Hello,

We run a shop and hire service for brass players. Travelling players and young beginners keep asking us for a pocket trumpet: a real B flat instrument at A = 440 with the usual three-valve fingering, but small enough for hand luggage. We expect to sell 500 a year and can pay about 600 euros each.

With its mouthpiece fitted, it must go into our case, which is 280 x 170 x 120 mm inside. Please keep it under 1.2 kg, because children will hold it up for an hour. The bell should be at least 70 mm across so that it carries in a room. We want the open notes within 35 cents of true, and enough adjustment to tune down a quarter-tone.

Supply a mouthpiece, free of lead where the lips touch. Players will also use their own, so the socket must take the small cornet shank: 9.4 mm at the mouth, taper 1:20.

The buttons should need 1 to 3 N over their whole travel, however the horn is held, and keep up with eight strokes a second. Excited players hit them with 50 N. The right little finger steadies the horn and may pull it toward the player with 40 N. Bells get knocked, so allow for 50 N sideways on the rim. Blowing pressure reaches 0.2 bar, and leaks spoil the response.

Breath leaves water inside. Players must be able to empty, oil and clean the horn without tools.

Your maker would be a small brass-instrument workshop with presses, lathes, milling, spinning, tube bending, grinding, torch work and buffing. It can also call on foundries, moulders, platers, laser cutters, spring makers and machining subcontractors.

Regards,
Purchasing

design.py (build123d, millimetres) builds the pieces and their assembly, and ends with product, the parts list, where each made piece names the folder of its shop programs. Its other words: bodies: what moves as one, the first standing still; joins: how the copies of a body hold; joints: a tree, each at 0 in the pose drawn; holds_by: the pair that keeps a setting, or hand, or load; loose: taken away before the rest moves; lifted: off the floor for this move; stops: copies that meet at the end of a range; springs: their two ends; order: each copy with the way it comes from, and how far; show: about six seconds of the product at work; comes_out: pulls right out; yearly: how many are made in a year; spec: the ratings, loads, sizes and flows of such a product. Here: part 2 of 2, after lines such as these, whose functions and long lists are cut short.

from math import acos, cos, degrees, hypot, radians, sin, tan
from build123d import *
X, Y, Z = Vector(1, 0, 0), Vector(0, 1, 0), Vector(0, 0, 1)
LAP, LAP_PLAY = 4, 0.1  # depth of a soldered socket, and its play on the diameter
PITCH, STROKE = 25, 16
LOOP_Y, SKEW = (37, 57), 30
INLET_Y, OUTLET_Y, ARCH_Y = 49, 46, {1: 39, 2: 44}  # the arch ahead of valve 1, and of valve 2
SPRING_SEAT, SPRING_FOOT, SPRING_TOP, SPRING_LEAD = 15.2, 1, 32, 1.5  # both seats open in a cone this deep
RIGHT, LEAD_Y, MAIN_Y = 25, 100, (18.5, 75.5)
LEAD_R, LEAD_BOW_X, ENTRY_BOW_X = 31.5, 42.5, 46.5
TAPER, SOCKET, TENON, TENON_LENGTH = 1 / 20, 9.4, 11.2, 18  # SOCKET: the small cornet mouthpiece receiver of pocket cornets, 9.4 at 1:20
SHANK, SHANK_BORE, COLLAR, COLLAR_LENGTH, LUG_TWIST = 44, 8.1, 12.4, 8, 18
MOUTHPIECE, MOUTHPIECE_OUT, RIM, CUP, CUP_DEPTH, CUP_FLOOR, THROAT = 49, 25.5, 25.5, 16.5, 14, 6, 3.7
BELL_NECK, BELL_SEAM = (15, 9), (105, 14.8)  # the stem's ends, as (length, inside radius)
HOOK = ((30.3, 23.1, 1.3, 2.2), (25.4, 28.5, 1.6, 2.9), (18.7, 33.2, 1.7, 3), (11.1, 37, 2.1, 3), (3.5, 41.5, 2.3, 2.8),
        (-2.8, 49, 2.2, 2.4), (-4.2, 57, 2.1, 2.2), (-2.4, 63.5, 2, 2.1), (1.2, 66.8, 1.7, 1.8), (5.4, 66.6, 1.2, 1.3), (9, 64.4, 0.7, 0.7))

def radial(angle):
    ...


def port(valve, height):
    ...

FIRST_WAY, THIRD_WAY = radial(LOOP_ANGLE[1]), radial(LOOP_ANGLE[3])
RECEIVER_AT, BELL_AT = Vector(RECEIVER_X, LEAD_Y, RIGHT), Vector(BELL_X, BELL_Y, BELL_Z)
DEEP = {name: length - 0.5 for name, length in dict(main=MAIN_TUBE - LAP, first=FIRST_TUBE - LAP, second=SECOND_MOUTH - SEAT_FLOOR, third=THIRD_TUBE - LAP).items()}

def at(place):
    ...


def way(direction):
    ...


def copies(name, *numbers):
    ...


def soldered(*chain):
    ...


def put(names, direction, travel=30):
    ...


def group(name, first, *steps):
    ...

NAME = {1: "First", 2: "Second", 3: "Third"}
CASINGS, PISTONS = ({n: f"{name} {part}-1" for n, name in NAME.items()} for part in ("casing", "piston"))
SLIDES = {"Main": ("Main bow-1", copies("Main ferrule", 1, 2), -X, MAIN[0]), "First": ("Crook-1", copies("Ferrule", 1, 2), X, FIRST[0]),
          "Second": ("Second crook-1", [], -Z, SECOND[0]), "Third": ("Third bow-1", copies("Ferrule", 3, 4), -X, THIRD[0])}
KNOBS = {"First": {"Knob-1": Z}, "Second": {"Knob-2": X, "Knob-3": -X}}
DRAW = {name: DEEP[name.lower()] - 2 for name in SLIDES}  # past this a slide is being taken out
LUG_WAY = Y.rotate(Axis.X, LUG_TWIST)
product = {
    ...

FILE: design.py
    "joins": [
        # Silver-soldered by torch: the valve block. Its bores are honed and the second slide's tubes reamed after this
        *[join for n in ARCH_Y for between in (f"Arch-{n}", *copies("Spacer", 2 * n - 1, 2 * n)) for join in soldered(CASINGS[n], between, CASINGS[n + 1])],
        *[[CASINGS[n], f"{name}-{k}", "solder"] for n, name in zip(NAME, ("First knuckle", "Second tube", "Third stub")) for k in (1, 2)],
        *soldered(CASINGS[3], "Port knuckle-1"), *soldered(CASINGS[1], "Port knuckle-2"),
        # Silver-brazed by torch on the flare's spigot, before the rim is wired; the filler fills the step outside and is dressed flush
        *soldered("Bell stem-1", "Bell-1"),
        # Soft-soldered afterwards: tubing, braces and fittings
        *[join for k, elbow in ((1, "Lower elbow-1"), (2, "Upper elbow-1")) for join in (
            *soldered(f"First knuckle-{k}", f"First tube-{k}", f"Tube brace-{k}", f"Main tube-{k}", f"Slide brace-{k}", CASINGS[2]),
            *soldered(f"Third stub-{k}", f"Ferrule-{4 + k}", elbow, f"Third tube-{k}"))],
        *soldered("Port knuckle-1", "Ferrule-7", "Entry bow-1", "Main tube-2"),
        *soldered(CASINGS[1], "Receiver brace-1", "Receiver-1", "Leadpipe-1", "Main tube-1"),
        *soldered(CASINGS[3], "Leadpipe brace-1", "Leadpipe-1", "Hook-1"), *soldered("Receiver-1", "Mouthpipe-1", "Leadpipe-1"),
        *soldered("Port knuckle-2", "Ferrule-8", "Tail-1", "Tail ferrule-1", "Bell bow-1", "Bell ferrule-1", "Bell stem-1", "Front bell brace-1", CASINGS[3]),
        *soldered(CASINGS[1], "Rear bell brace-1", "Bell stem-1", "Tail-1"), *soldered("Bell-1", "Rim wire-1"),
        *soldered("Tail ferrule-1", "Tail brace-1", "Third tube-1"),
        # A slide's legs are soldered while they stand in their own tubes, so that they lie parallel and on the tubes' centres
        *[join for name, (bend, ferrules, *_) in SLIDES.items() for join in soldered(f"{name} leg-1", *ferrules[:1], bend, *ferrules[1:], f"{name} leg-2")],
        *[[SLIDES[name][0], knob, "solder"] for name in KNOBS for knob in KNOBS[name]], *soldered("Lug-1", "Shank-1", "Lug-2"),
        # Thread lock on the stems, contact glue under the buttons; buttons and caps unscrew by hand for oiling
        *[join for n in NAME for join in ([PISTONS[n], f"Stem-{n}", "glue"], [f"Felt-{n + 3}", f"Button-{n}", "glue"])],
    ],
    "joints": [
        *[{"name": f"valve {n}", "type": "slide", "on": "horn", "moves": f"valve {n}", "at": at(port(n, INLET_Y)), "axis": way(-Y), "range": [0, STROKE]} for n in NAME],
        # Stiff grease in the 0.02 gap seals a slide and holds it, with a drag of 2 to 10 N; it is not drawn
        *[{"name": f"{name.lower()} slide", "type": "slide", "on": "horn", "moves": f"{name.lower()} slide", "at": at(start), "axis": way(out),
           "range": [0, DRAW[name]], "comes_out": True, "holds_by": [f"{name} leg-1", f"{name} tube-1"], "lifted": name in ("Second", "Third")} for name, (_, _, out, start) in SLIDES.items()],
        # Both stick in 1:20 tapers and come out with a twist
        {"name": "shank", "type": "turn-slide", "on": "horn", "moves": "shank", "at": at(RECEIVER_AT), "axis": way(-X), "range": [0, TENON_LENGTH + 2], "loose": True},
        {"name": "mouthpiece", "type": "turn-slide", "on": "shank", "moves": "mouthpiece", "at": at(RECEIVER_AT), "axis": way(-X), "range": [0, MOUTHPIECE_OUT + 2], "loose": True},
    ],
    "stops": [
        *[{"joint": f"valve {n}", "at": travel, "between": [f"Felt-{k}", f"Top cap-{n}"]} for n in NAME for travel, k in ((0, n), (STROKE, n + 3))],
        *[{"joint": f"{name.lower()} slide", "at": 0, "between": [[*ferrules, bend][0], f"{name} tube-1"]} for name, (bend, ferrules, *_) in SLIDES.items()],
    ],
    "springs": [{"copy": f"Spring-{n}", "from": ["horn", at(port(n, SPRING_FOOT))], "to": [f"valve {n}", at(port(n, SPRING_TOP))]} for n in NAME],
    "order": [
        {"put": [CASINGS[2]]},
        put("Arch-1", -radial(SKEW)), put(copies("Spacer", 1, 2), -X), put(CASINGS[1], -radial(-SKEW / 2)),
        put("Arch-2", radial(-SKEW)), put(copies("Spacer", 3, 4), X), put(CASINGS[3], radial(SKEW / 2)),
        put("Port knuckle-1", radial(-SKEW)), put("Port knuckle-2", -radial(-SKEW)),
        put(copies("First knuckle", 1, 2), FIRST_WAY), put(copies("Second tube", 1, 2), -Z), put(copies("Third stub", 1, 2), THIRD_WAY),
        put(copies("First tube", 1, 2), X, 70), put("Ferrule-7", X), put("Ferrule-8", -X),
        {"put": ["Tail-1"], "path": [way(-X * (LAP + 1)), way(-Z * 50)]},
        put("Tail ferrule-1", -X, 50), put("Bell bow-1", -X, 100), put("Bell ferrule-1", X),
        put(copies("Ferrule", 5, 6), THIRD_WAY), put(["Lower elbow-1", "Upper elbow-1"], THIRD_WAY),
        {"put": copies("Third tube", 1, 2), "path": [way(-X * (LAP + 1)), way(-Z * 30)]},
        {"put": ["Tail brace-1"], "path": [way(-X * 22), way(-Z * 40)]},
        put(["Front bell brace-1", "Rear bell brace-1"], -Z),
        group("brazed bell", "Bell-1", put("Bell stem-1", -X)), group("bell", "Rim wire-1", put("@brazed bell", X, 170)), put("@bell", X, 150),
        put([*copies("Slide brace", 1, 2), "Receiver brace-1", "Leadpipe brace-1"], Z),
        put("Tube brace-1", -Y, 45), put("Tube brace-2", Y, 60),
        put(copies("Main tube", 1, 2), X, 150), put("Entry bow-1", X, 100), put("Receiver-1", Z),
        put("Mouthpipe-1", X, 150), put("Leadpipe-1", X, 150), put("Hook-1", X + Y * 2, 50),
        *[group(f"{name} slide", bend, *[put(ferrule, -out) for ferrule in ferrules], put(copies(f"{name} leg", 1, 2), -out, 80), *[put(*knob) for knob in KNOBS.get(name, {}).items()])
          for name, (bend, ferrules, out, _) in SLIDES.items()],
        group("shank", "Shank-1", put("Lug-1", LUG_WAY), put("Lug-2", -LUG_WAY)),
        put(copies("Bottom cap", *NAME), -Y), put(copies("Spring", *NAME), Y, 130),
        *[step for n in NAME for step in (
            group(f"piston {n}", PISTONS[n], put(f"Key-{n}", Y), put(f"Stem-{n}", Y), put(f"Felt-{n}", Y, 40)), put(f"@piston {n}", Y, 110), put(f"Top cap-{n}", Y, 45),
            group(f"button {n}", f"Button-{n}", put(f"Felt-{n + 3}", -Y)), put(f"@button {n}", Y))],
        put("@Main slide", -X, 130), {"put": ["@First slide"], "path": [way(X * (DEEP["first"] + 1)), way(Z * 30)]}, put("@Second slide", -Z, 50),
        {"put": ["@Third slide"], "path": [way(-X * (DEEP["third"] + 1)), way(-Z * 40)]},
        put("@shank", -X, 50), put("Mouthpiece-1", -X),
    ],
    "spec": {
        "size": [247, 145, 92], "grams": 1045,
        "work": [{"drive": f"valve {n}", "by": "finger", "out": f"valve {n}", "travel": STROKE} for n in NAME],
        "loads": [{"in": "Leadpipe-1", "bar": 0.2}, {"joint": "valve 1", "newtons": 50},
                  {"on": "Hook-1", "newtons": 40, "way": way(-X), "at": at((LEAD_BOW_X + HOOK[6][0], LEAD_Y - LEAD_R + HOOK[6][1], RIGHT))}],
        "flows": [{"of": "air", "bar": 0.2, "in": at(RECEIVER_AT), "out": at(BELL_AT + X * BELL_NECK[0]),
                   "open": {f"valve {n}": travel for n in NAME}, "bore": SHANK_BORE} for travel in (0, STROKE)],
    },
    "show": [
        *[{"move": {f"valve {n}": STROKE * (n in down) for n in NAME}, "seconds": 0.5} for down in ((1, 3), (1, 2), (1,), (), (2, 3), (2,), (1, 2, 3), ())],
        {"move": {"main slide": 20, "first slide": 10}, "seconds": 1}, {"move": {"main slide": 0, "first slide": 0}, "seconds": 1},
    ],
}
